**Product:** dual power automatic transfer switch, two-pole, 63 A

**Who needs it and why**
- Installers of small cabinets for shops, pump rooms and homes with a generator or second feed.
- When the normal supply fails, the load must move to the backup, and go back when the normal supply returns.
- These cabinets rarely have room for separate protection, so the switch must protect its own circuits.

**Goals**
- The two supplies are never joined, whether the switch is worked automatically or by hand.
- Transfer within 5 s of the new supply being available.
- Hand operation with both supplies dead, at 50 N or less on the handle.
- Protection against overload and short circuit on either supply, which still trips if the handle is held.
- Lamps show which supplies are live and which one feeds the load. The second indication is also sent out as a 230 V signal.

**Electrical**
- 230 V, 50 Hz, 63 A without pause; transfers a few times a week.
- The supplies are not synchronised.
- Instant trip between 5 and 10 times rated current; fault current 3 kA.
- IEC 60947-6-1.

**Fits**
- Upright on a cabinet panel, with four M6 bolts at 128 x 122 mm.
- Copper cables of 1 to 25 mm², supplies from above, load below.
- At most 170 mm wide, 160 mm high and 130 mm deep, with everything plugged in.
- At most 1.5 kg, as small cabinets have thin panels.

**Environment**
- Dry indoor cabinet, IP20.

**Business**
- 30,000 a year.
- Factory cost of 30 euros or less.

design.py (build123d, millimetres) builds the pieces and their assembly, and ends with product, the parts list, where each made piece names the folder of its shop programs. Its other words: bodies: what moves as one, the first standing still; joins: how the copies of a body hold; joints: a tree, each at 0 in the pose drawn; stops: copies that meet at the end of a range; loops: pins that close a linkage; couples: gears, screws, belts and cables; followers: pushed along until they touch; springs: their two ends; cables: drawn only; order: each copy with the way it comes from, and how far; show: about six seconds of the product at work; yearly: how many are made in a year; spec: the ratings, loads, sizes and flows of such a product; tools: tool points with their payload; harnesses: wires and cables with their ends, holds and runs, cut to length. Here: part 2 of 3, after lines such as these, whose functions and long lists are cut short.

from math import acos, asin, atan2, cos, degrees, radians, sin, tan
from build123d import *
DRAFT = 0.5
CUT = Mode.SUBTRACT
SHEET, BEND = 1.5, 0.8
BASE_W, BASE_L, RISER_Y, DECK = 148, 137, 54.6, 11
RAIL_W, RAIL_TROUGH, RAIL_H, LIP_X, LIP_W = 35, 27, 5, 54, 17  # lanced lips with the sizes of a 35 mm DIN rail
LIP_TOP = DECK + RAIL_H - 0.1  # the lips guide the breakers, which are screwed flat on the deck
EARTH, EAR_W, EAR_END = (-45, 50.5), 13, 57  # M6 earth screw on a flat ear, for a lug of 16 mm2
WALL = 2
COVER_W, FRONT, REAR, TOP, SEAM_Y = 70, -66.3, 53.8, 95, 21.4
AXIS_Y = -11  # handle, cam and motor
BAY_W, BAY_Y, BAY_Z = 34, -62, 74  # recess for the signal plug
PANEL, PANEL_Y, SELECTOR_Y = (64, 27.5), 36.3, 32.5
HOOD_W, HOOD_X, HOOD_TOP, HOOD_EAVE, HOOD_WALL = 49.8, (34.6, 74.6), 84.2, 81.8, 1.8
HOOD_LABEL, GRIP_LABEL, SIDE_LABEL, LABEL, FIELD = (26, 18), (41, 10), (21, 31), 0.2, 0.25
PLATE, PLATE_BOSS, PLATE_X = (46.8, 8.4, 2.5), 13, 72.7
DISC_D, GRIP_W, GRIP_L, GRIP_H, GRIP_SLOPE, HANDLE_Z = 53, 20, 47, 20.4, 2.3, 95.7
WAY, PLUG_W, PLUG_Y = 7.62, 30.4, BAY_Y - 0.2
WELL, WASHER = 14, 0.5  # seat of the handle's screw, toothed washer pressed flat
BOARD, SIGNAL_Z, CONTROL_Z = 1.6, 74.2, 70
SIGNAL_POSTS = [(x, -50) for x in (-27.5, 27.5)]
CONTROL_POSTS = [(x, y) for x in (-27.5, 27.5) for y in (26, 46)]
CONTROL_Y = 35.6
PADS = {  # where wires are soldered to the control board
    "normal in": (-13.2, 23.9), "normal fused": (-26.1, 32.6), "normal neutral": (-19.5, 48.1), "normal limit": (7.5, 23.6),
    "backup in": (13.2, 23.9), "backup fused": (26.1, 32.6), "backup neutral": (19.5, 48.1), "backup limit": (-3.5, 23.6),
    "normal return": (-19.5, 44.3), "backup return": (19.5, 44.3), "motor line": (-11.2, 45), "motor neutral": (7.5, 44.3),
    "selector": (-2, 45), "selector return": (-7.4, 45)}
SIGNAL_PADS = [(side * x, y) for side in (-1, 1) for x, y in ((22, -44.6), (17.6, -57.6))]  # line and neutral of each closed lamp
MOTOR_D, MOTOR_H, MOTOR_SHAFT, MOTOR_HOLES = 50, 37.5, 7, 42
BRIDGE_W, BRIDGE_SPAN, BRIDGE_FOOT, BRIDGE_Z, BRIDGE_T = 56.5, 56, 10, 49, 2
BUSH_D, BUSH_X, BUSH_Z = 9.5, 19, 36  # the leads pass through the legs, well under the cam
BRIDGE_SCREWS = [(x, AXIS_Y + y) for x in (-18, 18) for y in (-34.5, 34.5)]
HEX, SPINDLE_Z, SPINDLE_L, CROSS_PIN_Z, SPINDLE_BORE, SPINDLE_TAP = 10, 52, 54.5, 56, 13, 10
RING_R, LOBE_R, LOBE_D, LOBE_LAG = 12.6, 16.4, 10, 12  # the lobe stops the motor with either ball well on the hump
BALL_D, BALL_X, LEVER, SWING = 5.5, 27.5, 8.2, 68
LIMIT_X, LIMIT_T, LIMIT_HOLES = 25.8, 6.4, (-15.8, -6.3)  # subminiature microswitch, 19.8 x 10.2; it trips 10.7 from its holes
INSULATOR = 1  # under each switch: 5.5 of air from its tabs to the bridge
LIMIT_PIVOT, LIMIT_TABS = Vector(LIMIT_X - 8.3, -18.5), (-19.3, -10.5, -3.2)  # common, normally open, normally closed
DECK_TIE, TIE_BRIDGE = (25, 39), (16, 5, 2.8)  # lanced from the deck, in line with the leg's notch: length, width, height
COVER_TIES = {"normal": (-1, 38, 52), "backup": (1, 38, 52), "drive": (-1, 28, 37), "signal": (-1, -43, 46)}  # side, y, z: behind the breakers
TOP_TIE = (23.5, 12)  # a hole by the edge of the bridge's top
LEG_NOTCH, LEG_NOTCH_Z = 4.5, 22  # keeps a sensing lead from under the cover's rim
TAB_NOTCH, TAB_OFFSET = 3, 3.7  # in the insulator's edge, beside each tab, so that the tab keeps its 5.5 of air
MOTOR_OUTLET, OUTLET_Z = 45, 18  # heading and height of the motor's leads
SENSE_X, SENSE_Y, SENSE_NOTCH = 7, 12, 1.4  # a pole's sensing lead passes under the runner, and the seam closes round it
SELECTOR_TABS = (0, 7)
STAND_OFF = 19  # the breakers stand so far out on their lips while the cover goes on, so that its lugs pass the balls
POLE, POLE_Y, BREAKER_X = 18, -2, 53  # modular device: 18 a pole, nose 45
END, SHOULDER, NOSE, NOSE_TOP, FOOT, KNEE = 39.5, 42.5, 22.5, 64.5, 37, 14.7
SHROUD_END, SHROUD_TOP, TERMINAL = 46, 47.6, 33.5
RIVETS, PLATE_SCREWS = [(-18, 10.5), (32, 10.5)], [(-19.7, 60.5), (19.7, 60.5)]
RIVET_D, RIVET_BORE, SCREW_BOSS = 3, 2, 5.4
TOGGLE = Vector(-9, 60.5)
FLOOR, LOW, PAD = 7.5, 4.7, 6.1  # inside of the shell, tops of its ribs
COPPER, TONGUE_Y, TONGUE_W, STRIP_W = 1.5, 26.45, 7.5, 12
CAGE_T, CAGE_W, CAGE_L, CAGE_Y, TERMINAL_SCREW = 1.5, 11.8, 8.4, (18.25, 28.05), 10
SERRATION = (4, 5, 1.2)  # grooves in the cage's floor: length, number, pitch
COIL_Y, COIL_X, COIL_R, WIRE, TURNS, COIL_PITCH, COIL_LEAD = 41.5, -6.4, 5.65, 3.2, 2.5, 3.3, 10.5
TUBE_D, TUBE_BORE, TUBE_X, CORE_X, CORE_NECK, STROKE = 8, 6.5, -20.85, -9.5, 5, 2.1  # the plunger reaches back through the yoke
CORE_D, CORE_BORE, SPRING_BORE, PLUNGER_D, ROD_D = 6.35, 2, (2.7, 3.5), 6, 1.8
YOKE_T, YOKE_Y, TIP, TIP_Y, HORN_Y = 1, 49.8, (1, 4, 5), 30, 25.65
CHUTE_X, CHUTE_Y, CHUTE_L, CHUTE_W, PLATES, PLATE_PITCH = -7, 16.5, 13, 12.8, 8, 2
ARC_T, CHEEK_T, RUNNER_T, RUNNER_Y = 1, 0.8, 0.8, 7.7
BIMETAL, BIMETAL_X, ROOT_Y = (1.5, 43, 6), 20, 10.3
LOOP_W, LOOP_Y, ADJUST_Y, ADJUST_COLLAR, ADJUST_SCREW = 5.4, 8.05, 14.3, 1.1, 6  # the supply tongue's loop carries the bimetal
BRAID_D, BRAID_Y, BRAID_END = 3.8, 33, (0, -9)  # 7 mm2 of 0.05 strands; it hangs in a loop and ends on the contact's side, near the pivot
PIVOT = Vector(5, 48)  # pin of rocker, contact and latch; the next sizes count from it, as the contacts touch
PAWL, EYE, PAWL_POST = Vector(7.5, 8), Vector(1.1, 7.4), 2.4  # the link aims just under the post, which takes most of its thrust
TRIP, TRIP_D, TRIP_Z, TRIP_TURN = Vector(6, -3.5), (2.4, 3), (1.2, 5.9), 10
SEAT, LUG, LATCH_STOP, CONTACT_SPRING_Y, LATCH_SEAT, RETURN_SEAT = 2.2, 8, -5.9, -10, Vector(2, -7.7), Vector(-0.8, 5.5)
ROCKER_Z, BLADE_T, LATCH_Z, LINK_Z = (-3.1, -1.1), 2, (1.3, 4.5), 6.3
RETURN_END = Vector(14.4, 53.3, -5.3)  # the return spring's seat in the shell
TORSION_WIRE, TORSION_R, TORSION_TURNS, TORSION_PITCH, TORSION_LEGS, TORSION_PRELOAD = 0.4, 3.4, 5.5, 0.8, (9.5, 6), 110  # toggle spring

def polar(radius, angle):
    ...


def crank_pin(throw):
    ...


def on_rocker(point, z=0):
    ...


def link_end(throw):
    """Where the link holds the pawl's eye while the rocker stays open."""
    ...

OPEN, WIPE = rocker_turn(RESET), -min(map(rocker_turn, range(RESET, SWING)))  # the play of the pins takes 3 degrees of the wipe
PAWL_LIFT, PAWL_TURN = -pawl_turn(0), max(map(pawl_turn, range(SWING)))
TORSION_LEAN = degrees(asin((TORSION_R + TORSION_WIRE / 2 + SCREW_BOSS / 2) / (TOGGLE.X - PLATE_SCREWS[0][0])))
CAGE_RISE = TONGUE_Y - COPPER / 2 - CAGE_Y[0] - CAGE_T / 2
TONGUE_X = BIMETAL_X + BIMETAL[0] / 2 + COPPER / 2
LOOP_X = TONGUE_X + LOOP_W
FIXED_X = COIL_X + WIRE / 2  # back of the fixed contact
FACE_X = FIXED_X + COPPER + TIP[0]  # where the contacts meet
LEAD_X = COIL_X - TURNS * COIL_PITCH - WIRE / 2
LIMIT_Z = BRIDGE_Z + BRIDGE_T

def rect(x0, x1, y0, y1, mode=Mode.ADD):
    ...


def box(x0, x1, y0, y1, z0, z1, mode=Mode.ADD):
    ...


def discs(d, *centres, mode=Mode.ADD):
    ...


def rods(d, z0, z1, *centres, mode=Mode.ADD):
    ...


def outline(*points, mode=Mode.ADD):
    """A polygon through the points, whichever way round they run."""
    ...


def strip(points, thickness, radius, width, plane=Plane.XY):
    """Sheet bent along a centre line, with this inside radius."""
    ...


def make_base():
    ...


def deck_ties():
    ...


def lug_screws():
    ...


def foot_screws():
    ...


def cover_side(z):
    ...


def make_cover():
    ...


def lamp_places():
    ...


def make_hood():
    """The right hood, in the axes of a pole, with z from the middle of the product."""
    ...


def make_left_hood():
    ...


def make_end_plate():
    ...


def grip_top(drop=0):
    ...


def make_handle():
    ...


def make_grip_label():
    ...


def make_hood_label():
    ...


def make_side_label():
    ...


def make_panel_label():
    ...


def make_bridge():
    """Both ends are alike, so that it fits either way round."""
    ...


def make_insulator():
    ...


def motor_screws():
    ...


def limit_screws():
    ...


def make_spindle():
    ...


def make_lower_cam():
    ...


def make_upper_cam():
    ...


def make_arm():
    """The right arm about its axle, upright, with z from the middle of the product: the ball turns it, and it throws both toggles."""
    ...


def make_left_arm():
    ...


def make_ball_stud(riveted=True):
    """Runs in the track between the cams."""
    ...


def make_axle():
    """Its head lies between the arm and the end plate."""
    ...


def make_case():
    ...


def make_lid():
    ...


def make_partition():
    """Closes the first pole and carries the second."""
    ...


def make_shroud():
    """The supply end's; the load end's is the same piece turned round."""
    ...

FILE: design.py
def make_moving_contact():
    nose, y, back, tail = FACE_X - PIVOT.X, TIP_Y - PIVOT.Y, 3.5, PAWL.X - 2.5
    notch = [(back, CONTACT_SPRING_Y + 2.6), (SEAT, CONTACT_SPRING_Y + 2.1), (SEAT, CONTACT_SPRING_Y - 2.1), (back, CONTACT_SPRING_Y - 2.6)]
    with BuildPart() as contact:
        with BuildSketch() as plan:
            outline((-2.5, 0), (tail - 2.5, 10.5), (tail, 10.5), (tail, 6.5), (back, 2), *notch,
                    (back, y + 2), (-2, y - 4.5), (nose, y - 2.2), (nose, y + 2), (-2.5, y + 4.5))
            fillet(plan.vertices().filter_by(lambda v: v.Y < y + 5 or v.Y > 10), 1.2)
            Circle(2.7)
            Circle(2.1 / 2, mode=CUT)
        extrude(amount=BLADE_T / 2, both=True)
    return contact.part


def fixed_contact_line():
    x = FIXED_X + COPPER / 2
    return [(x, COIL_Y + 4.5), (x, HORN_Y), (CHUTE_X - CHUTE_L / 2, HORN_Y)]


def make_fixed_contact():
    with BuildPart() as contact:
        add(strip(fixed_contact_line(), COPPER, 1.2, STRIP_W))
        with Locations((FIXED_X, COIL_Y)):
            Cylinder(CORE_NECK / 2, 4, rotation=(0, 90, 0), mode=CUT)
    return contact.part


def make_contact_tip():
    with BuildPart() as tip:
        Box(*TIP)
    return tip.part


def make_load_tongue():
    x = LEAD_X - COPPER / 2
    with BuildPart() as tongue:
        add(strip([(-TERMINAL - CAGE_L / 2, TONGUE_Y), (x, TONGUE_Y), (x, 34.6)], COPPER, 1.2, STRIP_W))
        for z in (-1, 1):
            box(-END, -27.5, 0, COIL_Y, z * TONGUE_W / 2, z * STRIP_W, CUT)
    return tongue.part


def make_supply_tongue():
    """The adjusting screw spreads its loop, copper against copper, so that no current passes round the bimetal."""
    with BuildPart() as tongue:
        add(strip([(TERMINAL + CAGE_L / 2, TONGUE_Y), (LOOP_X, TONGUE_Y), (LOOP_X, LOOP_Y), (TONGUE_X, LOOP_Y), (TONGUE_X, ADJUST_Y + 1.5)],
                  COPPER, 1.2, TONGUE_W))
        with BuildSketch(Plane.YZ.offset(LOOP_X)):  # collar of the screw
            discs(2.5 + COPPER, (ADJUST_Y, 0))
        extrude(amount=-COPPER / 2 - ADJUST_COLLAR)
        with Locations((LOOP_X, ADJUST_Y)):
            Cylinder(2.5 / 2, 4, rotation=(0, 90, 0), mode=CUT)
    return tongue.part


def make_bimetal():
    with BuildPart() as bimetal:
        Box(*BIMETAL, align=(Align.CENTER, Align.MIN, Align.CENTER))
    return bimetal.part


def make_runner():
    x, y = BIMETAL_X - BIMETAL[0] / 2 - RUNNER_T / 2, RUNNER_Y
    return strip([(x, ROOT_Y), (x, ROOT_Y + 3.7), (x - 6.5, 19.5), (x - 18.3, y), (CHUTE_X - CHUTE_L / 2, y)], RUNNER_T, BEND, TONGUE_W)


def make_arc_plate():
    with BuildPart() as plate:
        with BuildSketch() as plan:
            Rectangle(CHUTE_L, CHUTE_W)
            outline((CHUTE_L / 2, -3.5), (CHUTE_L / 2, 3.5), (0, 0.8), (0, -0.8), mode=CUT)
            fillet(plan.vertices(), 0.5)
            Rectangle(5, CHUTE_W + 2 * CHEEK_T)
        extrude(amount=ARC_T / 2, both=True)
    return plate.part


def make_cheek():
    with BuildPart() as cheek:
        with BuildSketch():
            RectangleRounded(CHUTE_L, PLATES * PLATE_PITCH + 0.6, 0.5)
            with GridLocations(0, PLATE_PITCH, 1, PLATES):
                Rectangle(4.96, ARC_T, mode=CUT)
        extrude(amount=CHEEK_T / 2, both=True)
    return cheek.part


def make_coil():
    """About its axis; both leads point down."""
    with BuildPart() as coil:
        with BuildLine() as path:
            turns = Helix(COIL_PITCH, TURNS * COIL_PITCH, COIL_R)
        with BuildSketch(turns ^ 0):
            Circle(WIRE / 2)
        sweep(is_frenet=True)
        for end in (0, 1):
            with Locations(turns @ end):
                Sphere(WIRE / 2 - 0.01)
                Cylinder(WIRE / 2 - 0.02, COIL_LEAD, rotation=(90, 0, 0), align=(Align.CENTER, Align.CENTER, Align.MIN))
    return coil.part


def make_yoke():
    right, left, foot, top = FACE_X - YOKE_T / 2, LEAD_X - 0.3 - YOKE_T / 2, COIL_Y - 5.8, YOKE_Y
    with BuildPart() as yoke:
        add(strip([(right, foot), (right, top), (left, top), (left, foot)], YOKE_T, BEND, STRIP_W))
        for x, d in ((right, CORE_NECK), (left, TUBE_D)):
            with Locations((x, COIL_Y)):
                Cylinder(d / 2, 2, rotation=(0, 90, 0), mode=CUT)
    return yoke.part


def make_coil_tube():
    with BuildPart() as tube:
        with BuildSketch(Plane.XY.offset(FIXED_X)):
            Circle(TUBE_D / 2)
        extrude(amount=TUBE_X - FIXED_X, taper=DRAFT)
        with BuildSketch(Plane.XY.offset(FIXED_X)):
            Circle(TUBE_BORE / 2)
        extrude(amount=TUBE_X + 1 - FIXED_X, taper=DRAFT, mode=CUT)
    return tube.part


def make_core():
    with BuildPart() as core:
        rods(CORE_D, CORE_X, FIXED_X)
        rods(CORE_NECK + 0.04, FIXED_X, FACE_X)
        rods(SPRING_BORE[0], CORE_X, CORE_X + SPRING_BORE[1], mode=CUT)
        rods(CORE_BORE, CORE_X, FACE_X, mode=CUT)
    return core.part


def make_plunger():
    with BuildPart() as plunger:
        rods(PLUNGER_D, TUBE_X + 1, CORE_X - STROKE)
        rods(ROD_D, CORE_X - STROKE, FACE_X + 0.1)  # the push rod is one with the plunger
    return plunger.part


def make_cage():
    """The screw stands on the tongue and draws the cage up against a cable of up to 25 mm2."""
    side, (floor, roof) = (CAGE_W - CAGE_T) / 2, CAGE_Y
    lap = roof + CAGE_T + 0.05
    with BuildPart() as cage:
        add(strip([(roof, side - 1.4), (roof, -side), (floor, -side), (floor, side), (lap, side), (lap, -side + 1)], CAGE_T, BEND, CAGE_L, Plane.YZ))
        with Locations((0, roof)):
            Cylinder(2.5, 6, rotation=(90, 0, 0), mode=CUT)
        with BuildSketch(Plane.XZ.offset(-floor - CAGE_T / 2)):
            length, count, pitch = SERRATION
            with GridLocations(pitch, 0, count, 1):
                Rectangle(pitch / 2, length)
        extrude(amount=0.18, mode=CUT)
    return cage.part


def make_rail_catch():
    """Reaches 1.8 behind the lip of a 35 mm DIN rail."""
    with BuildPart() as catch:
        with BuildSketch():
            outline((-41, 1.3), (-17.6, 1.3), (-15.7, 2.7), (-15.7, 3.2), (-19.05, 3.2), (-19.05, 7.1), (-21, 7.1), (-21, 3.4),
                    (-39.5, 3.4), (-39.5, 5.5), (-41, 5.5))
        extrude(amount=LOW - 0.2, both=True, taper=DRAFT)
    return catch.part


def make_rivet(flared=True):
    """Brass tube, flared at both faces of the breaker."""
    grip = POLE - 1.7
    with BuildPart() as rivet:
        rods(RIVET_D, -grip - (0 if flared else 1.4), grip + (0 if flared else 1.4))
        if flared:
            rods(4.6, grip, grip + 0.4)
            rods(4.6, -grip - 0.4, -grip)
        rods(RIVET_BORE, -POLE, POLE, mode=CUT)
    return rivet.part


def make_trip_pin():
    """A slip fit in both latches, captive between them by its shoulders: either latch trips the other."""
    low, high = TRIP_Z
    with BuildPart() as pin:
        rods(TRIP_D[0], low, high + POLE)
        rods(TRIP_D[1], high, low + POLE)
    return pin.part


def spring(outer, wire, length):
    with BuildPart() as tube:
        rods(outer, 0, length)
        rods(outer - 2 * wire, 0, length, mode=CUT)
    return tube.part


# Springs: outside, wire, active coils, free length, and the two seats in the open pole
SPRINGS = {
    "Return spring": (4, 0.45, 7, 14.8, on_rocker(RETURN_SEAT + (0.6, 0), RETURN_END.Z), RETURN_END),
    "Contact spring": (4, 0.55, 4.5, 7.6, on_rocker((SEAT, CONTACT_SPRING_Y)), on_rocker((LUG, CONTACT_SPRING_Y))),
    "Latch spring": (2.8, 0.2, 6, 7.6, on_rocker(LATCH_SEAT, 3), on_rocker((LUG, LATCH_SEAT.Y), 3)),
    "Plunger spring": (2.5, 0.3, 7, 8.1, Vector(CORE_X - STROKE, COIL_Y), Vector(CORE_X + SPRING_BORE[1], COIL_Y)),
    "Catch spring": (3.4, 0.4, 12, 18, Vector(-21, 5.35), Vector(-35, 5.35)),
}


def make_spring(name):
    outer, wire, _, _, a, b = SPRINGS[name]
    return spring(outer, wire, (b - a).length)


# The bare boards
def make_control_board():
    with BuildPart() as board:
        with BuildSketch():
            with Locations((0, CONTROL_Y)):
                RectangleRounded(63, 30, 1)
            discs(3.2, *CONTROL_POSTS, mode=CUT)
        extrude(amount=BOARD)
    return board.part


def make_signal_board():
    with BuildPart() as board:
        with BuildSketch() as plan:
            rect(-31.5, 31.5, -62.8, -42.3)
            rect(-BAY_W / 2 - 2.5, BAY_W / 2 + 2.5, -63, BAY_Y + 2.3, CUT)
            fillet(plan.vertices(), 1)
            discs(3.2, *SIGNAL_POSTS, mode=CUT)
        extrude(amount=BOARD)
    return board.part


# Bought parts
def make_motor():
    with BuildPart() as motor:
        rods(MOTOR_D, -MOTOR_H, 0)
        rods(13, 0, 2.5)
        rods(MOTOR_SHAFT + 0.06, -8, 3, mode=CUT)
        rods(4, -6, 0, *motor_screws(), mode=CUT)
        with Locations(Rot(0, 0, MOTOR_OUTLET) * Pos(MOTOR_D / 2, 0, OUTLET_Z - BRIDGE_Z)):  # grommet of its leads
            Cylinder(3, 2, rotation=(0, 90, 0))
    return motor.part


def make_motor_shaft():
    with BuildPart() as shaft:
        rods(MOTOR_SHAFT, -8, 15)
        with Locations((0, 0, CROSS_PIN_Z - BRIDGE_Z)):
            Cylinder(1.5, 10, rotation=(0, 90, 0), mode=CUT)
    return shaft.part


def make_limit_switch():
    with BuildPart() as switch:
        box(LIMIT_X - 7.3, LIMIT_X + 2.9, LIMIT_HOLES[0] - 5.1, LIMIT_HOLES[1] + 5.2, 0, LIMIT_T)
        rods(2.8, 0, LIMIT_T, LIMIT_PIVOT)
        rods(3.4, 1.3, 5.1, LIMIT_PIVOT, mode=CUT)
        rods(1.05, 0.4, 6, LIMIT_PIVOT, mode=CUT)
        for y in LIMIT_TABS:
            box(LIMIT_X + 2.9, LIMIT_X + 6.2, y - 0.25, y + 0.25, 2, 4.4)
        rods(2.35, 0, LIMIT_T, *limit_screws()[2:], mode=CUT)
    return switch.part


def make_limit_lever():
    """Its tip rests on the ring of the cam."""
    tip = Vector(RING_R + 1.4, 0)
    with BuildPart() as lever:
        with BuildSketch(Plane.XY.offset(1.4)):
            outline(LIMIT_PIVOT, LIMIT_PIVOT + (0.3, 0), tip + (0.5, 0), tip + (0.2, 0))
            discs(1.8, LIMIT_PIVOT)
            discs(2.6, tip)
        extrude(amount=3.6)
        rods(1, 0.5, 5.9, LIMIT_PIVOT)
    return lever.part


def make_bush():
    with BuildPart() as bush:
        with BuildSketch(Plane.XZ):
            r = BUSH_D / 2 - 0.03
            outline((3.5, 1.2), (6, 1.2), (6, 0), (r, 0), (r, -2.05), (r + 0.45, -2.05), (r - 0.3, -5), (3.5, -5))
        revolve()
    return bush.part


def make_selector():
    with BuildPart() as selector:
        with BuildSketch():
            Rectangle(21, 15)
        extrude(amount=2, taper=20)
        box(-9.5, 9.5, -6.35, 6.35, -11, 0)
        with BuildSketch(Plane.XZ):  # snap barbs
            for x in (-1, 1):
                outline((x * 9.4, -1.65), (x * 10.1, -1.65), (x * 9.4, -6))
        extrude(amount=2.5, both=True)
        for x in SELECTOR_TABS:
            box(x - 0.4, x + 0.4, -2.4, 2.4, -17, -11)
        box(-7.6, 7.6, -5.2, 5.2, -5, 2, CUT)
        Cylinder(1.05, 12, rotation=(90, 0, 0), mode=CUT)
    return selector.part


def make_selector_rocker():
    with BuildPart() as rocker:
        with BuildSketch(Plane.XZ):
            with BuildLine():
                Polyline((-6.6, 3.9), (-7, 0), (-6.6, -2.5), (6.6, -2.5), (7, 0), (6.6, 3.9))
                ThreePointArc((6.6, 3.9), (0, 3.2), (-6.6, 3.9))
            make_face()
        extrude(amount=5, both=True)
        Cylinder(1, 11.8, rotation=(90, 0, 0))
    return rocker.part


def make_plug():
    ways = [(WAY * (n - 1.5), -6) for n in range(4)]
    with BuildPart() as plug:
        with BuildSketch(Plane.YZ):
            outline((0, 0.2), (0, 14.6), (-10.2, 14.6), (-11.3, 10), (-11.3, 0.2))
        extrude(amount=PLUG_W / 2, both=True)
        box(-14.3, 14.3, 0, 8, 2.8, 9.3)
        rods(4, 12.6, 15, *ways, mode=CUT)
        for x, y in ways:
            box(x - 0.35, x + 0.35, y - 1.8, y + 1.8, 11.8, 13, CUT)
            box(x - 0.9, x + 0.9, -9.7, -8.6, 13.8, 15, CUT)
            with BuildSketch(Plane.XZ.offset(11.3)):
                rect(x - 2.2, x + 2.2, 1.8, 8.4)
            extrude(amount=-1.2, taper=30, mode=CUT)
            box(x - 1.5, x + 1.5, -11, -3, 2.6, 7.6, CUT)
    return plug.part


def make_header():
    with BuildPart() as header:
        box(-PLUG_W / 2, PLUG_W / 2, 0, 12, 1.8, 10.3)
        box(-14.28, 14.28, 0, 8.5, 2.8, 9.3, CUT)
    return header.part


def make_lamp(board_top):
    with BuildPart() as lamp:
        z = TOP - WALL - 0.8 - board_top
        rods(3.8, z - 2.6, z - 1.6)
        rods(3, z - 1.6, z + 0.6)
        with Locations((0, 0, z + 0.6)):
            Sphere(1.49)
        for x in (-1.27, 1.27):
            box(x - 0.25, x + 0.25, -0.25, 0.25, 0, z - 2)
    return lamp.part


def make_screw(d, length, head, height):
    """A pan head screw with a cross recess."""
    with BuildPart() as screw:
        rods(head, 0, height)
        fillet(screw.edges().group_by(Axis.Z)[-1], height * 0.55)
        rods(d, -length, 0)
        for turn in (0, 90):
            with BuildSketch(Plane.XZ.rotated((0, 0, turn))):
                outline((-d / 2, height), (d / 2, height), (d / 8, height / 3), (-d / 8, height / 3))
            extrude(amount=d / 10, both=True, mode=CUT)
    return screw.part


def make_set_screw():
    with BuildPart() as screw:
        rods(2.5, -ADJUST_SCREW, 0)
        with BuildSketch():
            RegularPolygon(1.3 / 2, 6, major_radius=False)
        extrude(amount=-2, mode=CUT)
    return screw.part


def make_pin(d, length):
    with BuildPart() as pin:
        rods(d, 0, length)
        chamfer(pin.edges().filter_by(GeomType.CIRCLE), d / 10)
    return pin.part


def across(x):
    """From the axes of a pole to those of the product."""
    return Location(Plane((x, POLE_Y, DECK), (0, 1, 0), (1, 0, 0)))


POLES = [across(side * BREAKER_X + z) for side in (-1, 1) for z in (-POLE / 2, POLE / 2)]
BREAKERS = [across(side * BREAKER_X) for side in (-1, 1)]
MIDDLE = across(0)
SIDES = (Rot(), Rot(0, 180, 0))
UPRIGHT = Rot(-90, 0, 0)
ALONG = Pos(0, COIL_Y) * Rot(0, 90, 0)
AT_TOGGLE = Pos(TOGGLE) * Rot(0, 0, SWING / 2)
AT_PIVOT = Pos(PIVOT) * Rot(0, 0, OPEN)
AT_PAWL = AT_PIVOT * Pos(PAWL) * Rot(0, 0, -PAWL_LIFT) * Pos(-PAWL)
AT_TORSION = Pos(TOGGLE) * Pos(0, 0, 0.3 - FLOOR) * Rot(0, 0, 90 + TORSION_LEAN)
AT_AXIS = Pos(0, AXIS_Y)
AT_BAY = Pos(0, PLUG_Y, BAY_Z)
AT_SELECTOR = Pos(0, SELECTOR_Y, TOP - 0.4)
AT_LIMITS = [AT_AXIS * Pos(0, 0, LIMIT_Z + INSULATOR) * Rot(0, 0, turn) for turn in (180, 0)]
AT_BUSHES = [AT_AXIS * Rot(0, 0, turn) * Pos(x * BUSH_X, (BRIDGE_SPAN + BRIDGE_T) / 2, BUSH_Z) * UPRIGHT for turn, x in ((0, -1), (0, 1), (180, 1))]
AT_PLATES = [MIDDLE * Pos(0, TOGGLE.Y) * Rot(turn, 0, 0) * Pos(0, 0, PLATE_X) for turn in (180, 0)]
ROCK = 12  # the selector's tilt

MADE = {
    "Base": ("steel DC01", "black paint"), "Bridge": ("galvanised steel DX51D", "zinc steel"),
    "Cover": ("ABS V0", "#7f8b94 plastic"), "Hood": ("ABS V0", "#8a9597 plastic"), "Left hood": ("ABS V0", "#8a9597 plastic"),
    "End plate": ("PA6", "#d9d2bb plastic"), "Handle": ("ABS", "#1c48b0 plastic"), "Shroud": ("PC V0", "#1c3f9e plastic"),
    "Grip label": ("polyester film", "#eeeef2 plastic"), "Hood label": ("polyester film", "#e2e0f0 plastic"),
    "Panel label": ("polyester film", "#e2e0f0 plastic"), "Side label": ("polyester film", "white plastic"),
    "Insulator": ("vulcanised fibre", "#a8402e plastic"),
    "Spindle": ("free-cutting steel 11SMnPb30", "zinc steel"), "Ball stud": ("cold-heading steel C10C", "zinc steel"),
    "Lower cam": ("acetal (POM)", "white plastic"), "Upper cam": ("acetal (POM)", "white plastic"),
    "Arm": ("steel DC01", "zinc steel"), "Left arm": ("steel DC01", "zinc steel"),
    "Case": ("PA6-GF30 V0", "#e6e6df plastic"), "Partition": ("PA6-GF30 V0", "#e6e6df plastic"), "Lid": ("PA6-GF30 V0", "#e6e6df plastic"),
    "Toggle": ("PA6-GF30 V0", "#e8791c plastic"), "Rocker": ("PPS-GF40", "black plastic"), "Pawl": ("PPS-GF40", "#8a6a3c plastic"),
    "Latch": ("PBT-GF30 V0", "white plastic"), "Rail catch": ("PA6 V0", "white plastic"), "Coil tube": ("PPS-GF40", "#8a6a3c plastic"),
    "Axle": ("cold-heading steel C10C", "zinc steel"), "Toggle spring": ("stainless spring steel 301", "stainless steel"),
    "Link": ("stainless spring steel 301", "stainless steel"), "Trip pin": ("PBT-GF30 V0", "white plastic"), "Rivet": ("brass C260", "brass"),
    "Moving contact": ("copper ETP", "silver"), "Fixed contact": ("copper ETP", "copper"), "Contact tip": ("silver contact AgSnO2", "silver"),
    "Load tongue": ("copper ETP", "tin"), "Supply tongue": ("copper ETP", "tin"), "Coil": ("copper ETP", "copper"),
    "Bimetal": ("bimetal strip steel", "tin"), "Runner": ("steel DC01", "tin"), "Arc plate": ("steel DC01", "nickel"),
    "Cheek": ("PA6-GF30 V0", "#a8402e plastic"), "Yoke": ("steel DC01", "copper"), "Cage": ("steel DC01", "#b5a642 zinc steel"),
    "Core": ("cold-heading steel C10C", "zinc steel"), "Plunger": ("cold-heading steel C10C", "zinc steel"),
    "Control board": ("FR4", "green plastic"), "Signal board": ("FR4", "green plastic"),
    **{name: ("spring steel", "steel") for name in SPRINGS},
}
pieces = {name: {"folder": name.lower().replace(" ", "_"), "material": material, "finish": finish} for name, (material, finish) in MADE.items()}
pieces["Rivet"]["set"] = pieces["Ball stud"]["set"] = True
MOTOR = "synchronous gear motor 50KTYZ 230 V 10 W 10 rpm 1.1 Nm, one way, anticlockwise seen from the shaft end"
LIMIT, SELECTOR = "microswitch with lever 250 V 3 A changeover", "rocker switch 21 x 15 250 V 6 A"
pieces |= {
    "Motor": {"bought": MOTOR, "finish": "zinc steel", "material": "steel", "grams": 210,
              "threads": [{"male": False, "d": 4, "pitch": 0.7, "from": [x, y, 0], "to": [x, y, -6]} for x, y in motor_screws()]},
    "Motor shaft": {"bought": MOTOR, "finish": "steel", "material": "steel", "grams": 7},
    "Limit switch": {"bought": LIMIT, "finish": "black plastic", "grams": 2},
    "Limit lever": {"bought": LIMIT, "finish": "stainless steel", "grams": 0.2},
    "Selector": {"bought": SELECTOR, "finish": "black plastic", "grams": 3},
    "Selector rocker": {"bought": SELECTOR, "finish": "#e8301c plastic", "grams": 1},
    "Plug": {"bought": "screw terminal plug 4 ways 7.62 300 V 15 A", "finish": "#7fd09a plastic", "grams": 8},
    "Header": {"bought": "right-angle pin header 4 ways 7.62 300 V 15 A", "finish": "#7fd09a plastic", "grams": 3},
    "Closed lamp": {"bought": "red LED 3 mm 2 V 2 mA, long leads", "finish": "#a01818 plastic", "grams": 0.2},
    "Supply lamp": {"bought": "red LED 3 mm 2 V 2 mA, leads 25 mm", "finish": "#a01818 plastic", "grams": 0.2},
    "Terminal screw": {"bought": "ISO7045 M5x10", "finish": "#b5a642 zinc steel"}, "Adjusting screw": {"bought": "ISO4026 M2.5x6"},
    "Deck screw": {"bought": "ISO7045 M3x6"}, "Motor screw": {"bought": "ISO7045 M4x8"}, "Earth screw": {"bought": "ISO7045 M6x8"},
    "Handle screw": {"bought": "ISO7045 M4x10"}, "Limit screw": {"bought": "ISO7045 M2x10"}, "Board screw": {"bought": "TAPPING 2.9x9.5"},
    "Plate screw": {"bought": "TAPPING 2.9x35", "finish": "#b5a642 zinc steel"}, "Foot screw": {"bought": "TAPPING 2.9x9.5"},
    "Pivot pin": {"bought": "ISO2338 2x14"}, "Cross pin": {"bought": "ISO2338 3x16"},
    "Lock washer": {"bought": "toothed lock washer DIN 6798 A 4.3", "finish": "zinc steel", "material": "spring steel", "grams": 0.1},
    "Earth washer": {"bought": "toothed lock washer DIN 6798 A 6.4", "finish": "zinc steel", "material": "spring steel", "grams": 0.3},
    "Bush": {"bought": "nylon snap bushing for a 9.5 hole, cable grommet", "finish": "black plastic", "material": "PA6", "grams": 0.3},
}


def copies(name, *numbers):
    return [f"{name}-{n}" for n in numbers]


def at(place, point, z=0):
    return [round(v, 3) for v in (place * Pos(Vector(point) + (0, 0, z))).position]


def put(*names, way=(1, 0, 0), travel=25):
    return {"put": list(names), "from": list(way), "travel": travel}


def hinge(name, on, moves, point, axis, **more):
    return {"name": name, "type": "hinge", "on": on, "moves": moves, "at": point, "axis": axis, **more}


def slide(name, moves, point, axis, stroke, **more):
    return {"name": name, "type": "slide", "on": "frame", "moves": moves, "at": point, "axis": axis, "range": [0, stroke], **more}


def braid(contact, *points):
    """The flexible shunt of a pole: bare copper, welded to the bimetal and to the moving contact."""
    path = [Vector(p) for p in points]
    ways = [(b - a).normalized() for a, b in zip(path[:1] + path[:-1], path[1:] + path[-1:])]
    owners = ["frame"] * (len(path) - 1) + [contact]
    cables.append({"d": BRAID_D, "finish": "copper", "through": [[o, at(Pos(), p), at(Pos(), w)] for o, p, w in zip(owners, path, ways)]})


X, Y, Z, LEFT, FORE, DOWN = [1, 0, 0], [0, 1, 0], [0, 0, 1], [-1, 0, 0], [0, -1, 0], [0, 0, -1]
bodies = {"frame": ["Base-1"], "selector": ["Selector rocker-1"],
          "spindle": ["Motor shaft-1", "Spindle-1", "Cross pin-1", "Lower cam-1", "Upper cam-1", "Handle-1", "Lock washer-3",
                      "Handle screw-1", "Grip label-1"]}
# The motor has no brake: its gearing and its rotor's detent hold the cam, and a hand turns it through
joints = [hinge("handle", "frame", "spindle", [0, AXIS_Y, BRIDGE_Z], Z, holds_by=["Motor-1", "Motor shaft-1"]),
          hinge("selector", "frame", "selector", at(AT_SELECTOR, (0, 0)), Y, range=[0, 2 * ROCK], holds_by=["Selector-1", "Selector rocker-1"])]
joins = [["Cross pin-1", "Spindle-1", "press"], ["Grip label-1", "Handle-1", "glue"], ["Panel label-1", "Cover-1", "glue"],
         ["Selector-1", "Cover-1", "snap"], ["Header-1", "Signal board-1", "solder"], ["Side label-1", "Lid-2", "glue"],
         ["Plug-1", "Header-1", "press"]]  # the plug is held by its sprung contacts and latches
loops, followers, couples, springs, stops, cables = [], [], [], [], [], []

def pole(n, side):
    """Enters pole n's mechanism in the lists above, and gives the steps that load it."""
    place = POLES[n - 1]
    link, rocker, pawl, contact, plunger, catch = (f"{name} {n}" for name in ("link", "rocker", "pawl", "contact", "plunger", "catch"))
    plates, cheeks = copies("Arc plate", *range(PLATES * (n - 1) + 1, PLATES * n + 1)), copies("Cheek", 2 * n - 1, 2 * n)
    bodies.update({link: [f"Link-{n}"], rocker: [f"Rocker-{n}"], pawl: [f"Pawl-{n}"], contact: [f"Moving contact-{n}"],
                   plunger: [f"Plunger-{n}"], catch: [f"Rail catch-{n}"]})
    joints.extend([hinge(link, f"arm {side}", link, at(place, crank_pin(0), 3), X, range=[0, 105]),
                   hinge(rocker, "frame", rocker, at(place, PIVOT, -4), LEFT, range=[0, OPEN + WIPE + 2]),
                   hinge(pawl, rocker, pawl, at(place, on_rocker(PAWL), 3), X, range=[0, PAWL_LIFT + PAWL_TURN]),
                   hinge(contact, rocker, contact, at(place, PIVOT), X, range=[0, WIPE + 2]),
                   slide(plunger, plunger, at(place, (CORE_X - 5, COIL_Y)), Y, STROKE),
                   slide(catch, catch, at(place, (-28, 2.4)), FORE, 2.2)])
    loops.append({"between": [link, pawl], "at": at(place, link_end(0), 3), "axis": X})
    followers.extend([{"joint": pawl, "between": [f"Pawl-{n}", f"Latch-{n}"], "pushed": True},
                      {"joint": contact, "between": [f"Moving contact-{n}", f"Contact tip-{n}"], "toward": -1}])
    for name, ends in zip(SPRINGS, ((rocker, "frame"), (contact, rocker), (f"latch {side}", rocker), (plunger, "frame"), (catch, "frame"))):
        springs.append({"copy": f"{name}-{n}", "from": [ends[0], at(place, SPRINGS[name][4])], "to": [ends[1], at(place, SPRINGS[name][5])]})
    springs.append({"copy": f"Toggle spring-{n}", "from": ["frame", at(place * AT_TORSION, (TORSION_R, TORSION_LEGS[0]))],
                    "to": [f"arm {side}", at(place * AT_TORSION, (-TORSION_R, TORSION_LEGS[1]), TORSION_TURNS * TORSION_PITCH)]})
    # Tip and bimetal are brazed between electrodes, not in a furnace
    joins.extend([f"{a}-{n}", f"{b}-{n}", how] for a, b, how in (
        ("Contact tip", "Fixed contact", "braze"), ("Coil", "Fixed contact", "weld"), ("Coil", "Load tongue", "weld"),
        ("Core", "Fixed contact", "press"), ("Core", "Yoke", "press"), ("Bimetal", "Supply tongue", "braze"), ("Runner", "Bimetal", "weld")))
    joins.extend([plate, cheek, "press"] for plate in plates for cheek in cheeks)  # in the pole, the shell keeps the cheeks on
    stops.extend([{"joint": plunger, "at": STROKE, "between": [f"Plunger-{n}", f"Core-{n}"]},
                  {"joint": rocker, "at": 0, "between": [f"Rocker-{n}", f"{'Case' if n % 2 else 'Partition'}-{(n + 1) // 2}"]}])
    beside = -(BLADE_T + BRAID_D) / 2
    braid(contact, at(place, (BIMETAL_X - (BIMETAL[0] + BRAID_D) / 2, BRAID_Y), 1.5), at(place, (16.4, 27.5), 0.5), at(place, (12.7, 24.3), -2.5),
          at(place, (9, 27.5), beside - 0.5), at(place, on_rocker(BRAID_END), beside))
    terminals = []
    for k, end in ((2 * n - 1, -1), (2 * n, 1)):
        screw, cage, point = f"screw {k}", f"cage {k}", at(place, (end * TERMINAL, SHOULDER))
        bodies.update({screw: [f"Terminal screw-{k}"], cage: [f"Cage-{k}"]})
        joints.extend([hinge(screw, "frame", screw, point, DOWN, range=[0, CAGE_RISE / 0.8 * 360]), slide(cage, cage, point, Z, CAGE_RISE)])
        couples.append({"follows": cage, "drive": screw, "ratio": 0.8 / 360, "between": [f"Cage-{k}", f"Terminal screw-{k}"]})
        terminals.append([put(f"Cage-{k}", way=(0, end, 0)), put(f"Terminal screw-{k}", way=Z)])
    return [
        {"group": f"magnet {n}", "steps": [
            put(f"Fixed contact-{n}"), put(f"Contact tip-{n}", way=Y), put(f"Coil-{n}"), put(f"Load tongue-{n}", way=FORE), put(f"Yoke-{n}", way=Z),
            *[put(f"{name}-{n}", way=FORE) for name in ("Core", "Plunger spring", "Plunger", "Coil tube")], *terminals[0]]},
        {"group": f"thermal {n}", "steps": [
            put(f"Supply tongue-{n}"), put(f"Bimetal-{n}", way=FORE), put(f"Runner-{n}", way=FORE), put(f"Adjusting screw-{n}", way=Y), *terminals[1]]},
        {"group": f"chute {n}", "steps": [put(cheeks[0]), put(*plates), put(cheeks[1])]},
        *[put(f"@{group} {n}") for group in ("magnet", "thermal", "chute")],
        *[put(f"{name}-{n}") for name in ("Rail catch", "Catch spring", "Pivot pin", "Rocker", "Return spring", "Moving contact", "Contact spring",
                                          "Latch", "Latch spring", "Pawl", "Toggle spring", "Toggle", "Link")]]


def breaker(k, side, arm, outward):
    """The same for a two-pole breaker with its arm."""
    a, b = 2 * k - 1, 2 * k
    bodies.update({f"arm {side}": [arm, f"Ball stud-{k}", f"Axle-{k}", *copies("Toggle", a, b)],
                   f"latch {side}": [*copies("Latch", a, b), f"Trip pin-{k}"], f"limit {side}": [f"Limit lever-{k}"]})
    joints.append(hinge(f"arm {side}", "frame", f"arm {side}", at(BREAKERS[k - 1], TOGGLE), LEFT, range=[0, SWING]))
    followers.extend([{"joint": f"arm {side}", "between": [f"Ball stud-{k}", "Lower cam-1"], "toward": -1},
                      {"joint": f"limit {side}", "between": [f"Limit lever-{k}", "Lower cam-1"], "toward": -1}])
    first, second = pole(a, side), pole(b, side)
    joints.extend([hinge(f"latch {side}", f"rocker {a}", f"latch {side}", at(POLES[a - 1], PIVOT, 3), X, range=[0, TRIP_TURN]),
                   hinge(f"limit {side}", "frame", f"limit {side}", at(AT_LIMITS[k - 1], LIMIT_PIVOT, LIMIT_T / 2), DOWN, range=[0, 12.5])])
    stops.extend({"joint": f"arm {side}", "at": throw, "between": [f"Toggle-{a}", f"Case-{k}"]} for throw in (0, SWING))
    joins.extend([[f"Ball stud-{k}", arm, "stake"], [f"Hood label-{k}", "Left hood-1" if k == 1 else "Hood-1", "glue"]])
    for n in (a, b):
        joins.extend([[f"Shroud-{n}", f"Partition-{k}", "snap"], [f"Rivet-{n}", f"Case-{k}", "stake"], [f"Rivet-{n}", f"Lid-{k}", "stake"]])
    return [{"group": f"lever {side}", "steps": [put(arm), put(f"Ball stud-{k}", way=[-v for v in outward])]},
            {"group": f"breaker {side}", "steps": [
                put(f"Case-{k}"), *first, put(f"Trip pin-{k}"), put(f"Partition-{k}", travel=40), *second, put(f"Lid-{k}"),
                put(*copies("Rivet", a, b), travel=40), put(f"Shroud-{a}", way=FORE), put(f"Shroud-{b}", way=Y),
                put(f"@lever {side}", way=[0, -sin(radians(SWING / 2)), cos(radians(SWING / 2))], travel=35), put(f"Axle-{k}", way=outward, travel=45)]},
            put(f"@breaker {side}", way=outward, travel=60)]


def closing(k, hood, outward):
    """The steps that fasten a breaker and cover its toggles."""
    return [put(*copies("Foot screw", 2 * k - 1, 2 * k), way=DOWN), put(hood, way=outward, travel=45), put(f"End plate-{k}", way=outward),
            put(*copies("Plate screw", 2 * k - 1, 2 * k), way=outward), put(f"Hood label-{k}", way=Z)]


def loaded(steps):
    """Every copy that these steps put."""
    return [name for step in steps for name in step.get("put") or loaded(step["steps"]) if name[0] != "@"]


joins += [[f"{lamp} lamp-{n}", f"{board} board-1", "solder"] for lamp, board in (("Closed", "Signal"), ("Supply", "Control")) for n in (1, 2)]
joins += [[bush, "Bridge-1", "snap"] for bush in copies("Bush", 1, 2, 3)]
normal, backup = breaker(1, "normal", "Left arm-1", LEFT), breaker(2, "backup", "Arm-1", X)
# The breakers wait short of home, on their leads, until the cover's lugs are screwed down
stood_off = {"aside": {name: [x * STAND_OFF, 0, 0] for x, steps in ((-1, normal), (1, backup)) for name in loaded(steps)}}
order = [
    put("Base-1"), put("Earth washer-1", way=Z), put("Earth screw-1", way=Z),
    {"group": "drive", "steps": [
        put("Bridge-1"), put(*copies("Bush", 1, 2), way=Y), put("Bush-3", way=FORE), put("Motor-1", "Motor shaft-1", way=DOWN, travel=60),
        put(*copies("Lock washer", 1, 2), way=Z), put(*copies("Motor screw", 1, 2), way=Z),
        put("Spindle-1", way=Z), put("Cross pin-1"), put(*copies("Insulator", 1, 2), way=Z),
        put("Limit switch-1", "Limit lever-1", way=Z), put("Limit switch-2", "Limit lever-2", way=Z),
        put(*copies("Limit screw", 1, 2, 3, 4), way=Z), put("Lower cam-1", way=Z, travel=60), put("Upper cam-1", way=Z, travel=45)]},
    put("@drive", way=Z), put(*copies("Deck screw", 1, 2, 3, 4), way=Z),
    {"group": "signal", "steps": [put("Signal board-1"), put("Header-1", *copies("Closed lamp", 1, 2), way=Z)]},
    {"group": "control", "steps": [put("Control board-1"), put(*copies("Supply lamp", 1, 2), way=Z)]},
    {"group": "cover", "steps": [
        put("Cover-1"), put("Panel label-1", way=Z),
        {"put": ["@signal"], "path": [[0, 0, -1.5], [0, 2.5, 0], [0, 0, -100]]},
        put("@control", way=DOWN, travel=100), put(*copies("Board screw", *range(1, 7)), way=DOWN, travel=90),
        put("Selector-1", "Selector rocker-1", way=Z), put("Plug-1", way=FORE)]},
    *normal, *backup, put("@cover", way=Z, travel=110) | stood_off, put(*copies("Deck screw", 5, 6, 7, 8), way=Z) | stood_off,
    put("Handle-1", way=Z), put("Lock washer-3", way=Z), put("Handle screw-1", way=Z), put("Grip label-1", way=Z),
    *closing(1, "Left hood-1", LEFT), *closing(2, "Hood-1", X), put("Side label-1")]

# The boards' pigtails meet the drive's loom and the breakers' leads in Mini-Fit pairs, for 600 V as the supplies may be 460 V apart.
# No two pairs are alike, and their loops let the cover stand 45 above its seat while they are plugged
SUPPLIES = ("normal", "backup")
PAIRS = {"drive": ("2x4", (-2, 34, 24), X, Z), "signal": ("1x4", (-2, -54, 24), X, Z),  # housing, place, axis, row
         "normal": ("1x2", (-5, 45, 37), DOWN, Y), "backup": ("2x2", (7, 45, 37), DOWN, Y)}
WAYS = {"drive": ["normal fused", "normal limit", "normal neutral", "motor line", "backup fused", "backup limit", "backup neutral", "motor neutral"],
        "signal": ["normal closed", "normal neutral", "backup closed", "backup neutral"],
        "normal": ["normal in", "normal neutral"], "backup": ["backup in", "backup neutral"]}
NETS = {"normal in": ("brown", 0.1), "backup in": ("grey", 0.1),  # colour, amps
        "normal neutral": ("blue-white", 0.1), "backup neutral": ("blue-black", 0.1),
        "normal fused": ("red", 0.1), "backup fused": ("pink", 0.1),
        "normal limit": ("orange", 0.05), "backup limit": ("violet", 0.05),
        "normal closed": ("white", 0.08), "backup closed": ("white-black", 0.08),
        "selector": ("black", 0.05), "motor line": ("black", 0.05), "motor neutral": ("blue", 0.05)}
BOARD_PADS = {"Control board-1": PADS, "Signal board-1": dict(zip(WAYS["signal"], SIGNAL_PADS))}
TABS = dict(zip(("fused", "closed", "limit"), LIMIT_TABS))
LEG_Y, LEG_TIE_Y, FORK_Y = (BRIDGE_SPAN / 2 + y for y in (0, 3.7, -6))  # from the axis: a leg, the loom tied outside it, a fork inside it


def wire(net, start, end, unfused=False):
    colour, amps = NETS[net]
    return [net, start, end, f"0.5 mm2 {'PTFE ' * unfused}{colour}", amps]


def cavity(pair, net):
    return f"{pair}.{WAYS[pair].index(net) + 1}"


def housing(pair, mate, half=1, **more):
    size, point, axis, row = PAIRS[pair]
    return {"by": f"Mini-Fit {size}", "at": point, "out": [half * v for v in axis], "row": row, "mates": f"{mate}.{pair}", **more}


def pads(board, names):
    return {name: {"board": board, "ref": f"J{list(BOARD_PADS[board]).index(name) + 1}"} for name in names}


def terminal(copy, by, point, out, **more):
    return {"on": copy, "by": by, "at": point, "out": out, **more}


def hold(point, along, **more):
    return {"at": point, "along": along, **more}


def covered(cover, *via):
    return {"via": via, "cover": cover}


def pigtail(pair, mate, board, drops, level, trunks, **forks):
    """Soldered to its board on the bench, and tied to the cover's side once the board is in.
    Each wire drops from its pad to this level, and runs to the fork on its side or to the tie; drops are their lengths, cavity by cavity."""
    side, y, z = COVER_TIES[pair]
    radius, places = 1.15 * len(drops) ** 0.5, BOARD_PADS[board]
    tie = hold((round(side * (cover_side(z) - WALL - radius), 1), y, z), DOWN, tie="Cover-1", after="Board screw-1")
    left, right = (fork if fork in forks else "tie" for fork in ("left", "right"))
    return {"name": f"{pair.title()} pigtail", "after": "Header-1" if pair == "signal" else "Supply lamp-1",
            "ends": {pair: housing(pair, mate, -1), **pads(board, drops)}, "holds": {"tie": tie, **forks},
            "runs": [*trunks, *[[pad, length, (*places[pad], level), right if places[pad][0] > 0 else left] for pad, length in drops.items()]],
            "wires": [wire(net, f"{pad}.1", cavity(pair, net), pair in SUPPLIES) for net, pad in zip(WAYS[pair], drops)]}


def sensing(k, side, x):
    """A supply's line and neutral, from its breaker's tongues to the control board. No fuse lies ahead of them: PTFE, and sleeved."""
    name, feet = f"{side.title()} sensing", [f"{net} foot" for net in WAYS[side]]
    inner, outer = feet[::x]
    ends = {side: housing(side, f"{side.title()} pigtail", fitted_in_place=True)}
    holds = {"tie": hold((*deck_ties()[k - 1], DECK + TIE_BRIDGE[2] + 1.6), Y, tie="Base-1", after=f"@breaker {side}")}
    bow = [(x * 31, POLE_Y, 14), (x * 27, -6, 20), (x * 26, 1, 28)]  # pays out while the breaker stands off
    runs = [covered("sleeve", outer, POLE, inner, 72, *bow, (x * 26, AXIS_Y + LEG_Y, LEG_NOTCH_Z), "tie", 30, (x * 16, 47, 16), side)]
    for n, net, foot, shell in zip((2 * k - 1, 2 * k), WAYS[side], feet, ("Case", "Partition")):
        place, seam = POLES[n - 1], f"{net} seam"
        ends[net] = terminal(f"Supply tongue-{n}", "weld", at(place, (TONGUE_X, SENSE_Y), -TONGUE_W / 2), [-1, -1, 0], after=f"Runner-{n}")
        holds |= {seam: hold(at(place, (SENSE_X, RAIL_H + 1)), DOWN, by=f"{shell}-{k}"), foot: hold(at(place, (0, RAIL_H / 2), -6 * x), X)}
        runs.append([net, 21, at(place, (17, SENSE_Y), -5.8), at(place, (10, SENSE_Y), -2.5), seam, 14, at(place, (2, RAIL_H / 2), -1.5 * x), foot])
    return [{"name": name, "after": f"@thermal {2 * k}", "ends": ends, "holds": holds, "runs": runs,
             "wires": [wire(net, f"{net}.1", cavity(side, net), unfused=True) for net in WAYS[side]]},
            pigtail(side, name, "Control board-1", dict(zip(WAYS[side], (34, 27))), CONTROL_Z - 5,
                    [covered("sleeve", "tie", 60, (x * 25, 43, 39), (x * 13, 46, 59), side)])]


def tab_run(k, tab, length, *onward):
    """From a limit switch down the notch beside its tab, clear of the cam and the cover."""
    return [f"{SUPPLIES[k - 1]} {tab}", length, at(AT_LIMITS[k - 1], (LIMIT_X + 4.8, TABS[tab] + TAB_OFFSET), -INSULATOR / 2), *onward]


def drive_loom():
    """Laid on the bridge before the cams go on. The crimped contacts pass the bushes, and the housings go on afterwards."""
    outlet = polar(1, MOTOR_OUTLET)
    ends = {pair: housing(pair, f"{pair.title()} pigtail", fitted_in_place=True) for pair in ("drive", "signal")}
    wires = [wire(net, cavity(pair, net), f"{net}.1") for pair in ends for net in WAYS[pair] if net.split()[1] in TABS]
    wires += [wire(net, cavity("drive", net), cavity("signal", net)) for net in ("normal neutral", "backup neutral")]
    wires += [wire(net, cavity("drive", net), f"motor.{n}") for n, net in enumerate(("motor line", "motor neutral"), 1)]
    ends["motor"] = terminal("Motor-1", "lead", at(AT_AXIS, outlet * (MOTOR_D / 2 + 1), OUTLET_Z), at(Pos(), outlet),
                             row=at(Rot(0, 0, 90), outlet), pitch=1.8)
    for k, (side, place, out) in enumerate(zip(SUPPLIES, AT_LIMITS, ([0, -1, -1], [0, 1, -1])), 1):
        for tab, y in TABS.items():
            ends[f"{side} {tab}"] = terminal(f"Limit switch-{k}", "solder", at(place, (LIMIT_X + 4.9, y + 0.25), LIMIT_T / 2), out)
    holds = {"rear tie": hold((0, AXIS_Y + LEG_TIE_Y, BUSH_Z), X, tie="Bridge-1", after="Deck screw-1"),
             "front tie": hold((0, AXIS_Y - LEG_TIE_Y, BUSH_Z), X, tie="Bridge-1", after="Deck screw-1"),
             "top tie": hold((TOP_TIE[0] + 2.8, AXIS_Y + TOP_TIE[1], BRIDGE_Z - 2.2), Y, tie="Bridge-1"),
             "rear": hold((BUSH_X, 27, 34), (1, 2, -1)), "right": hold((BUSH_X, AXIS_Y + FORK_Y + 1, BUSH_Z), Y),
             "left rear": hold((-BUSH_X, AXIS_Y + FORK_Y, BUSH_Z), Y), "left front": hold((-BUSH_X, AXIS_Y - FORK_Y, BUSH_Z), Y)}
    runs = [["drive", 21, (22, 34, 26), "rear", 16, (BUSH_X, AXIS_Y + LEG_Y, BUSH_Z), "right", 20, "top tie"], ["right", 23, (22.5, 10, 27), "motor"],
            ["rear", 22, "rear tie", 30, (-13, 23.5, BUSH_Z), (-BUSH_X, AXIS_Y + LEG_Y, BUSH_Z), "left rear"],
            covered("ties", "left rear", 49, (-MOTOR_D / 2 - 2, AXIS_Y, BUSH_Z), "left front"),
            ["left front", 31, (-BUSH_X, AXIS_Y - LEG_Y, BUSH_Z), (-13, -45.5, BUSH_Z), "front tie"],
            covered("ties", "front tie", 45, (22, -49, 30), "signal"),
            tab_run(1, "fused", 30, (-27, 3.5, 40), "left rear"), tab_run(2, "fused", 39, (28, -22, 44), "top tie"),
            tab_run(1, "closed", 43, (-27.5, -13, 42), "left front"), tab_run(2, "closed", 29, (28, -13, 45), "top tie"),
            tab_run(1, "limit", 41, (-27.5, -11, 42), "left rear"), tab_run(2, "limit", 19, "top tie")]
    return {"name": "Drive loom", "after": "Limit screw-1", "ends": ends, "holds": holds, "runs": runs, "wires": wires}


def selector_leads():
    """They reach out of the cover's cut-out, where the selector is soldered on before it snaps in."""
    ends = pads("Control board-1", ("selector", "selector return"))
    for tab, x, out in zip(("common", "auto"), SELECTOR_TABS, (LEFT, X)):
        ends[tab] = terminal("Selector-1", "solder", at(AT_SELECTOR, (x + 0.4 * out[0], 0), -15), out)
    return {"name": "Selector leads", "after": "Supply lamp-1", "ends": ends,
            "runs": [["selector", 55, (0, 46, 87), (13, 44, 88), (16, 36, 81), "auto"],
                     ["selector return", 55, (-7, 47, 88), (-14, 42, 88), (-13, 34, 80), "common"]],
            "wires": [wire("selector", "selector.1", "auto.1"), wire("motor line", "selector return.1", "common.1")]}


harnesses = [
    drive_loom(), selector_leads(), *sensing(1, "normal", -1), *sensing(2, "backup", 1),
    pigtail("drive", "Drive loom", "Control board-1",
            {"normal fused": 24, "normal limit": 25, "normal return": 32, "motor line": 37,
             "backup fused": 38, "backup limit": 37, "backup return": 35, "motor neutral": 27}, CONTROL_Z - 10,
            [["right", 29, "left", 13, "tie"], covered("ties", "tie", 38, (-28, 32, 23), "drive")],
            left=hold((-24, 29, 47), (-1, 0, -1)), right=hold((2, 33, 50), X)),
    pigtail("signal", "Drive loom", "Signal board-1", dict(zip(WAYS["signal"], (31, 38, 26, 20))), SIGNAL_Z - 7,
            [covered("ties", "right", 55, (-20, -49, 57), "tie", 41, (-28, -50, 26), "signal")], right=hold((10, -54, 58), X))]

product = {
    "name": "Automatic transfer switch, 2 poles, 63 A", "yearly": 30000, "pieces": pieces, "bodies": bodies, "joins": joins, "joints": joints,
    "loops": loops, "followers": followers, "couples": couples, "springs": springs, "stops": stops, "cables": cables,
    "harnesses": harnesses, "order": order,
    "show": [{"move": {"handle": 90}, "seconds": 1.5, "steady": True}, {"light": True, "seconds": 0.7},
             {"move": {"handle": 270}, "seconds": 3, "steady": True}, {"move": {"selector": 2 * ROCK}, "seconds": 0.5},
             {"move": {"handle": 360}, "seconds": 1.5, "steady": True}],
    "spec": {"volts": 230, "amps": 63, "hz": 50, "ka": 3, "watts_lost": 12, "ip": 20, "size": [151, 142, 117], "grams": 1315,
             "mates": [["Case-2", "DIN foot"], ["Base-1", "DIN rail", [LIP_X, POLE_Y, LIP_TOP], Z], ["Cage-4", "comb terminal"]],
             "swap": {"pull": X, "grip": "Lid-2", "release": "off the panel: end plates, hoods, foot screws, handle, cover and sensing plug",
                      "live": False, "tools": True},
             "work": [{"drive": "handle", "by": "motor", "rated": 1100, "out": "arm backup", "travel": SWING, "newtons": 300}]},
}

if __name__ == "__main__":
    def in_poles(piece, *places):
        return [pole * place * piece for pole in POLES for place in places or [Pos()]]

    def in_breakers(piece, *places):
        return [pair * place * piece for pair in BREAKERS for place in places or [Pos()]]

    def springs_of(name):
        a, b = SPRINGS[name][4:]
        return in_poles(make_spring(name), Location(Plane(a, z_dir=b - a)))

    m3, m4, tapping = make_screw(3, 6, 5.6, 2.4), make_screw(4, 8, 8, 3.1), make_screw(2.9, 9.5, 5.5, 2.4)
    plate, label, stud, axle = make_end_plate(), make_hood_label(), make_ball_stud(), make_axle()
    limit, lever, insulator, bush = make_limit_switch(), make_limit_lever(), make_insulator(), make_bush()
    washer, long_screw = spring(8, 1.85, WASHER), make_screw(2.9, 35, 5.5, 2.4)
    m2, closed_lamp, supply_lamp = make_screw(2, 10, 4, 1.6), make_lamp(SIGNAL_Z + BOARD), make_lamp(CONTROL_Z + BOARD)
    terminal_ends = [Pos(x, 0) for x in (-TERMINAL, TERMINAL)]
    on_tongue = Pos(0, TONGUE_Y + COPPER / 2 + TERMINAL_SCREW) * UPRIGHT
    assembly = Compound(children=[
        Pos() * make_base(),  # Base-1
        Pos() * make_cover(),  # Cover-1
        MIDDLE * make_hood(),  # Hood-1
        MIDDLE * make_left_hood(),  # Left hood-1
        *[place * plate for place in AT_PLATES],  # End plate
        *[place * Pos(x, 0, 0.3) * long_screw for place in AT_PLATES for x, _ in PLATE_SCREWS],  # Plate screw
        *[Pos(side * sum(HOOD_X) / 2, POLE_Y, DECK + HOOD_TOP - 0.9) * label for side in (-1, 1)],  # Hood label
        Pos(0, PANEL_Y + 0.1, TOP - 0.4) * make_panel_label(),  # Panel label-1
        BREAKERS[1] * Pos(4, 31, POLE - FIELD) * make_side_label(),  # Side label-1
        AT_AXIS * Pos(0, 0, HANDLE_Z) * make_handle(),  # Handle-1
        AT_AXIS * Pos(0, 0, HANDLE_Z + WELL + WASHER) * make_screw(4, 10, 8, 3.1),  # Handle screw-1
        AT_AXIS * Pos(0, 0, HANDLE_Z) * Location(grip_top()) * Pos(0, 0, -0.5) * make_grip_label(),  # Grip label-1
        AT_SELECTOR * make_selector(),  # Selector-1
        AT_SELECTOR * Rot(0, -ROCK, 0) * make_selector_rocker(),  # Selector rocker-1
        AT_BAY * make_plug(),  # Plug-1
        AT_BAY * make_header(),  # Header-1
        Pos(0, 0, SIGNAL_Z) * make_signal_board(),  # Signal board-1
        Pos(0, 0, CONTROL_Z) * make_control_board(),  # Control board-1
        *[Pos(x, y, SIGNAL_Z + BOARD) * closed_lamp for x, y in lamp_places()[:2]],  # Closed lamp
        *[Pos(x, y, CONTROL_Z + BOARD) * supply_lamp for x, y in lamp_places()[2:]],  # Supply lamp
        *[Pos(x, y, SIGNAL_Z) * Rot(180, 0, 0) * tapping for x, y in SIGNAL_POSTS],  # Board screw
        *[Pos(x, y, CONTROL_Z) * Rot(180, 0, 0) * tapping for x, y in CONTROL_POSTS],  # Board screw
        AT_AXIS * make_bridge(),  # Bridge-1
        AT_AXIS * Pos(0, 0, BRIDGE_Z) * make_motor(),  # Motor-1
        AT_AXIS * Pos(0, 0, BRIDGE_Z) * make_motor_shaft(),  # Motor shaft-1
        *[AT_AXIS * Pos(x, y, LIMIT_Z + WASHER) * m4 for x, y in motor_screws()],  # Motor screw
        *[AT_AXIS * Pos(x, y, LIMIT_Z) * washer for x, y in motor_screws()],  # Lock washer
        AT_AXIS * Pos(0, 0, HANDLE_Z + WELL) * washer,  # Lock washer-3
        *[place * bush for place in AT_BUSHES],  # Bush
        AT_AXIS * Pos(0, 0, SPINDLE_Z) * make_spindle(),  # Spindle-1
        AT_AXIS * Pos(-8, 0, CROSS_PIN_Z) * Rot(0, 90, 0) * make_pin(3, 16),  # Cross pin-1
        AT_AXIS * make_lower_cam(),  # Lower cam-1
        AT_AXIS * make_upper_cam(),  # Upper cam-1
        *[place * Pos(0, 0, -INSULATOR) * insulator for place in AT_LIMITS],  # Insulator
        *[place * limit for place in AT_LIMITS],  # Limit switch
        *[place * lever for place in AT_LIMITS],  # Limit lever
        *[AT_AXIS * Pos(x, y, LIMIT_Z + INSULATOR + LIMIT_T) * m2 for x, y in limit_screws()],  # Limit screw
        *[Pos(x, y, DECK + BRIDGE_T) * m3 for x, y in BRIDGE_SCREWS],  # Deck screw
        *[Pos(x, y, DECK + 2.2) * m3 for x, y in lug_screws()],  # Deck screw
        *[Pos(x, y, DECK - SHEET) * Rot(180, 0, 0) * tapping for x, y in foot_screws()],  # Foot screw
        Pos(*EARTH, DECK) * spring(11, 2.3, WASHER),  # Earth washer-1
        Pos(*EARTH, DECK + WASHER) * make_screw(6, 8, 12, 4.6),  # Earth screw-1
        MIDDLE * AT_TOGGLE * make_left_arm(),  # Left arm-1
        MIDDLE * AT_TOGGLE * make_arm(),  # Arm-1
        *[MIDDLE * AT_TOGGLE * Pos(-LEVER, 0) * side * Pos(0, 0, BALL_X) * stud for side in SIDES[::-1]],  # Ball stud
        *[MIDDLE * Pos(TOGGLE) * side * axle for side in SIDES[::-1]],  # Axle
        *in_breakers(make_case(), Pos(0, 0, -POLE / 2)),  # Case
        *in_breakers(make_partition()),  # Partition
        *in_breakers(make_lid(), Pos(0, 0, POLE / 2)),  # Lid
        *in_breakers(make_shroud(), *SIDES[::-1]),  # Shroud
        *in_breakers(make_rivet(), *[Pos(x, y) for x, y in RIVETS]),  # Rivet
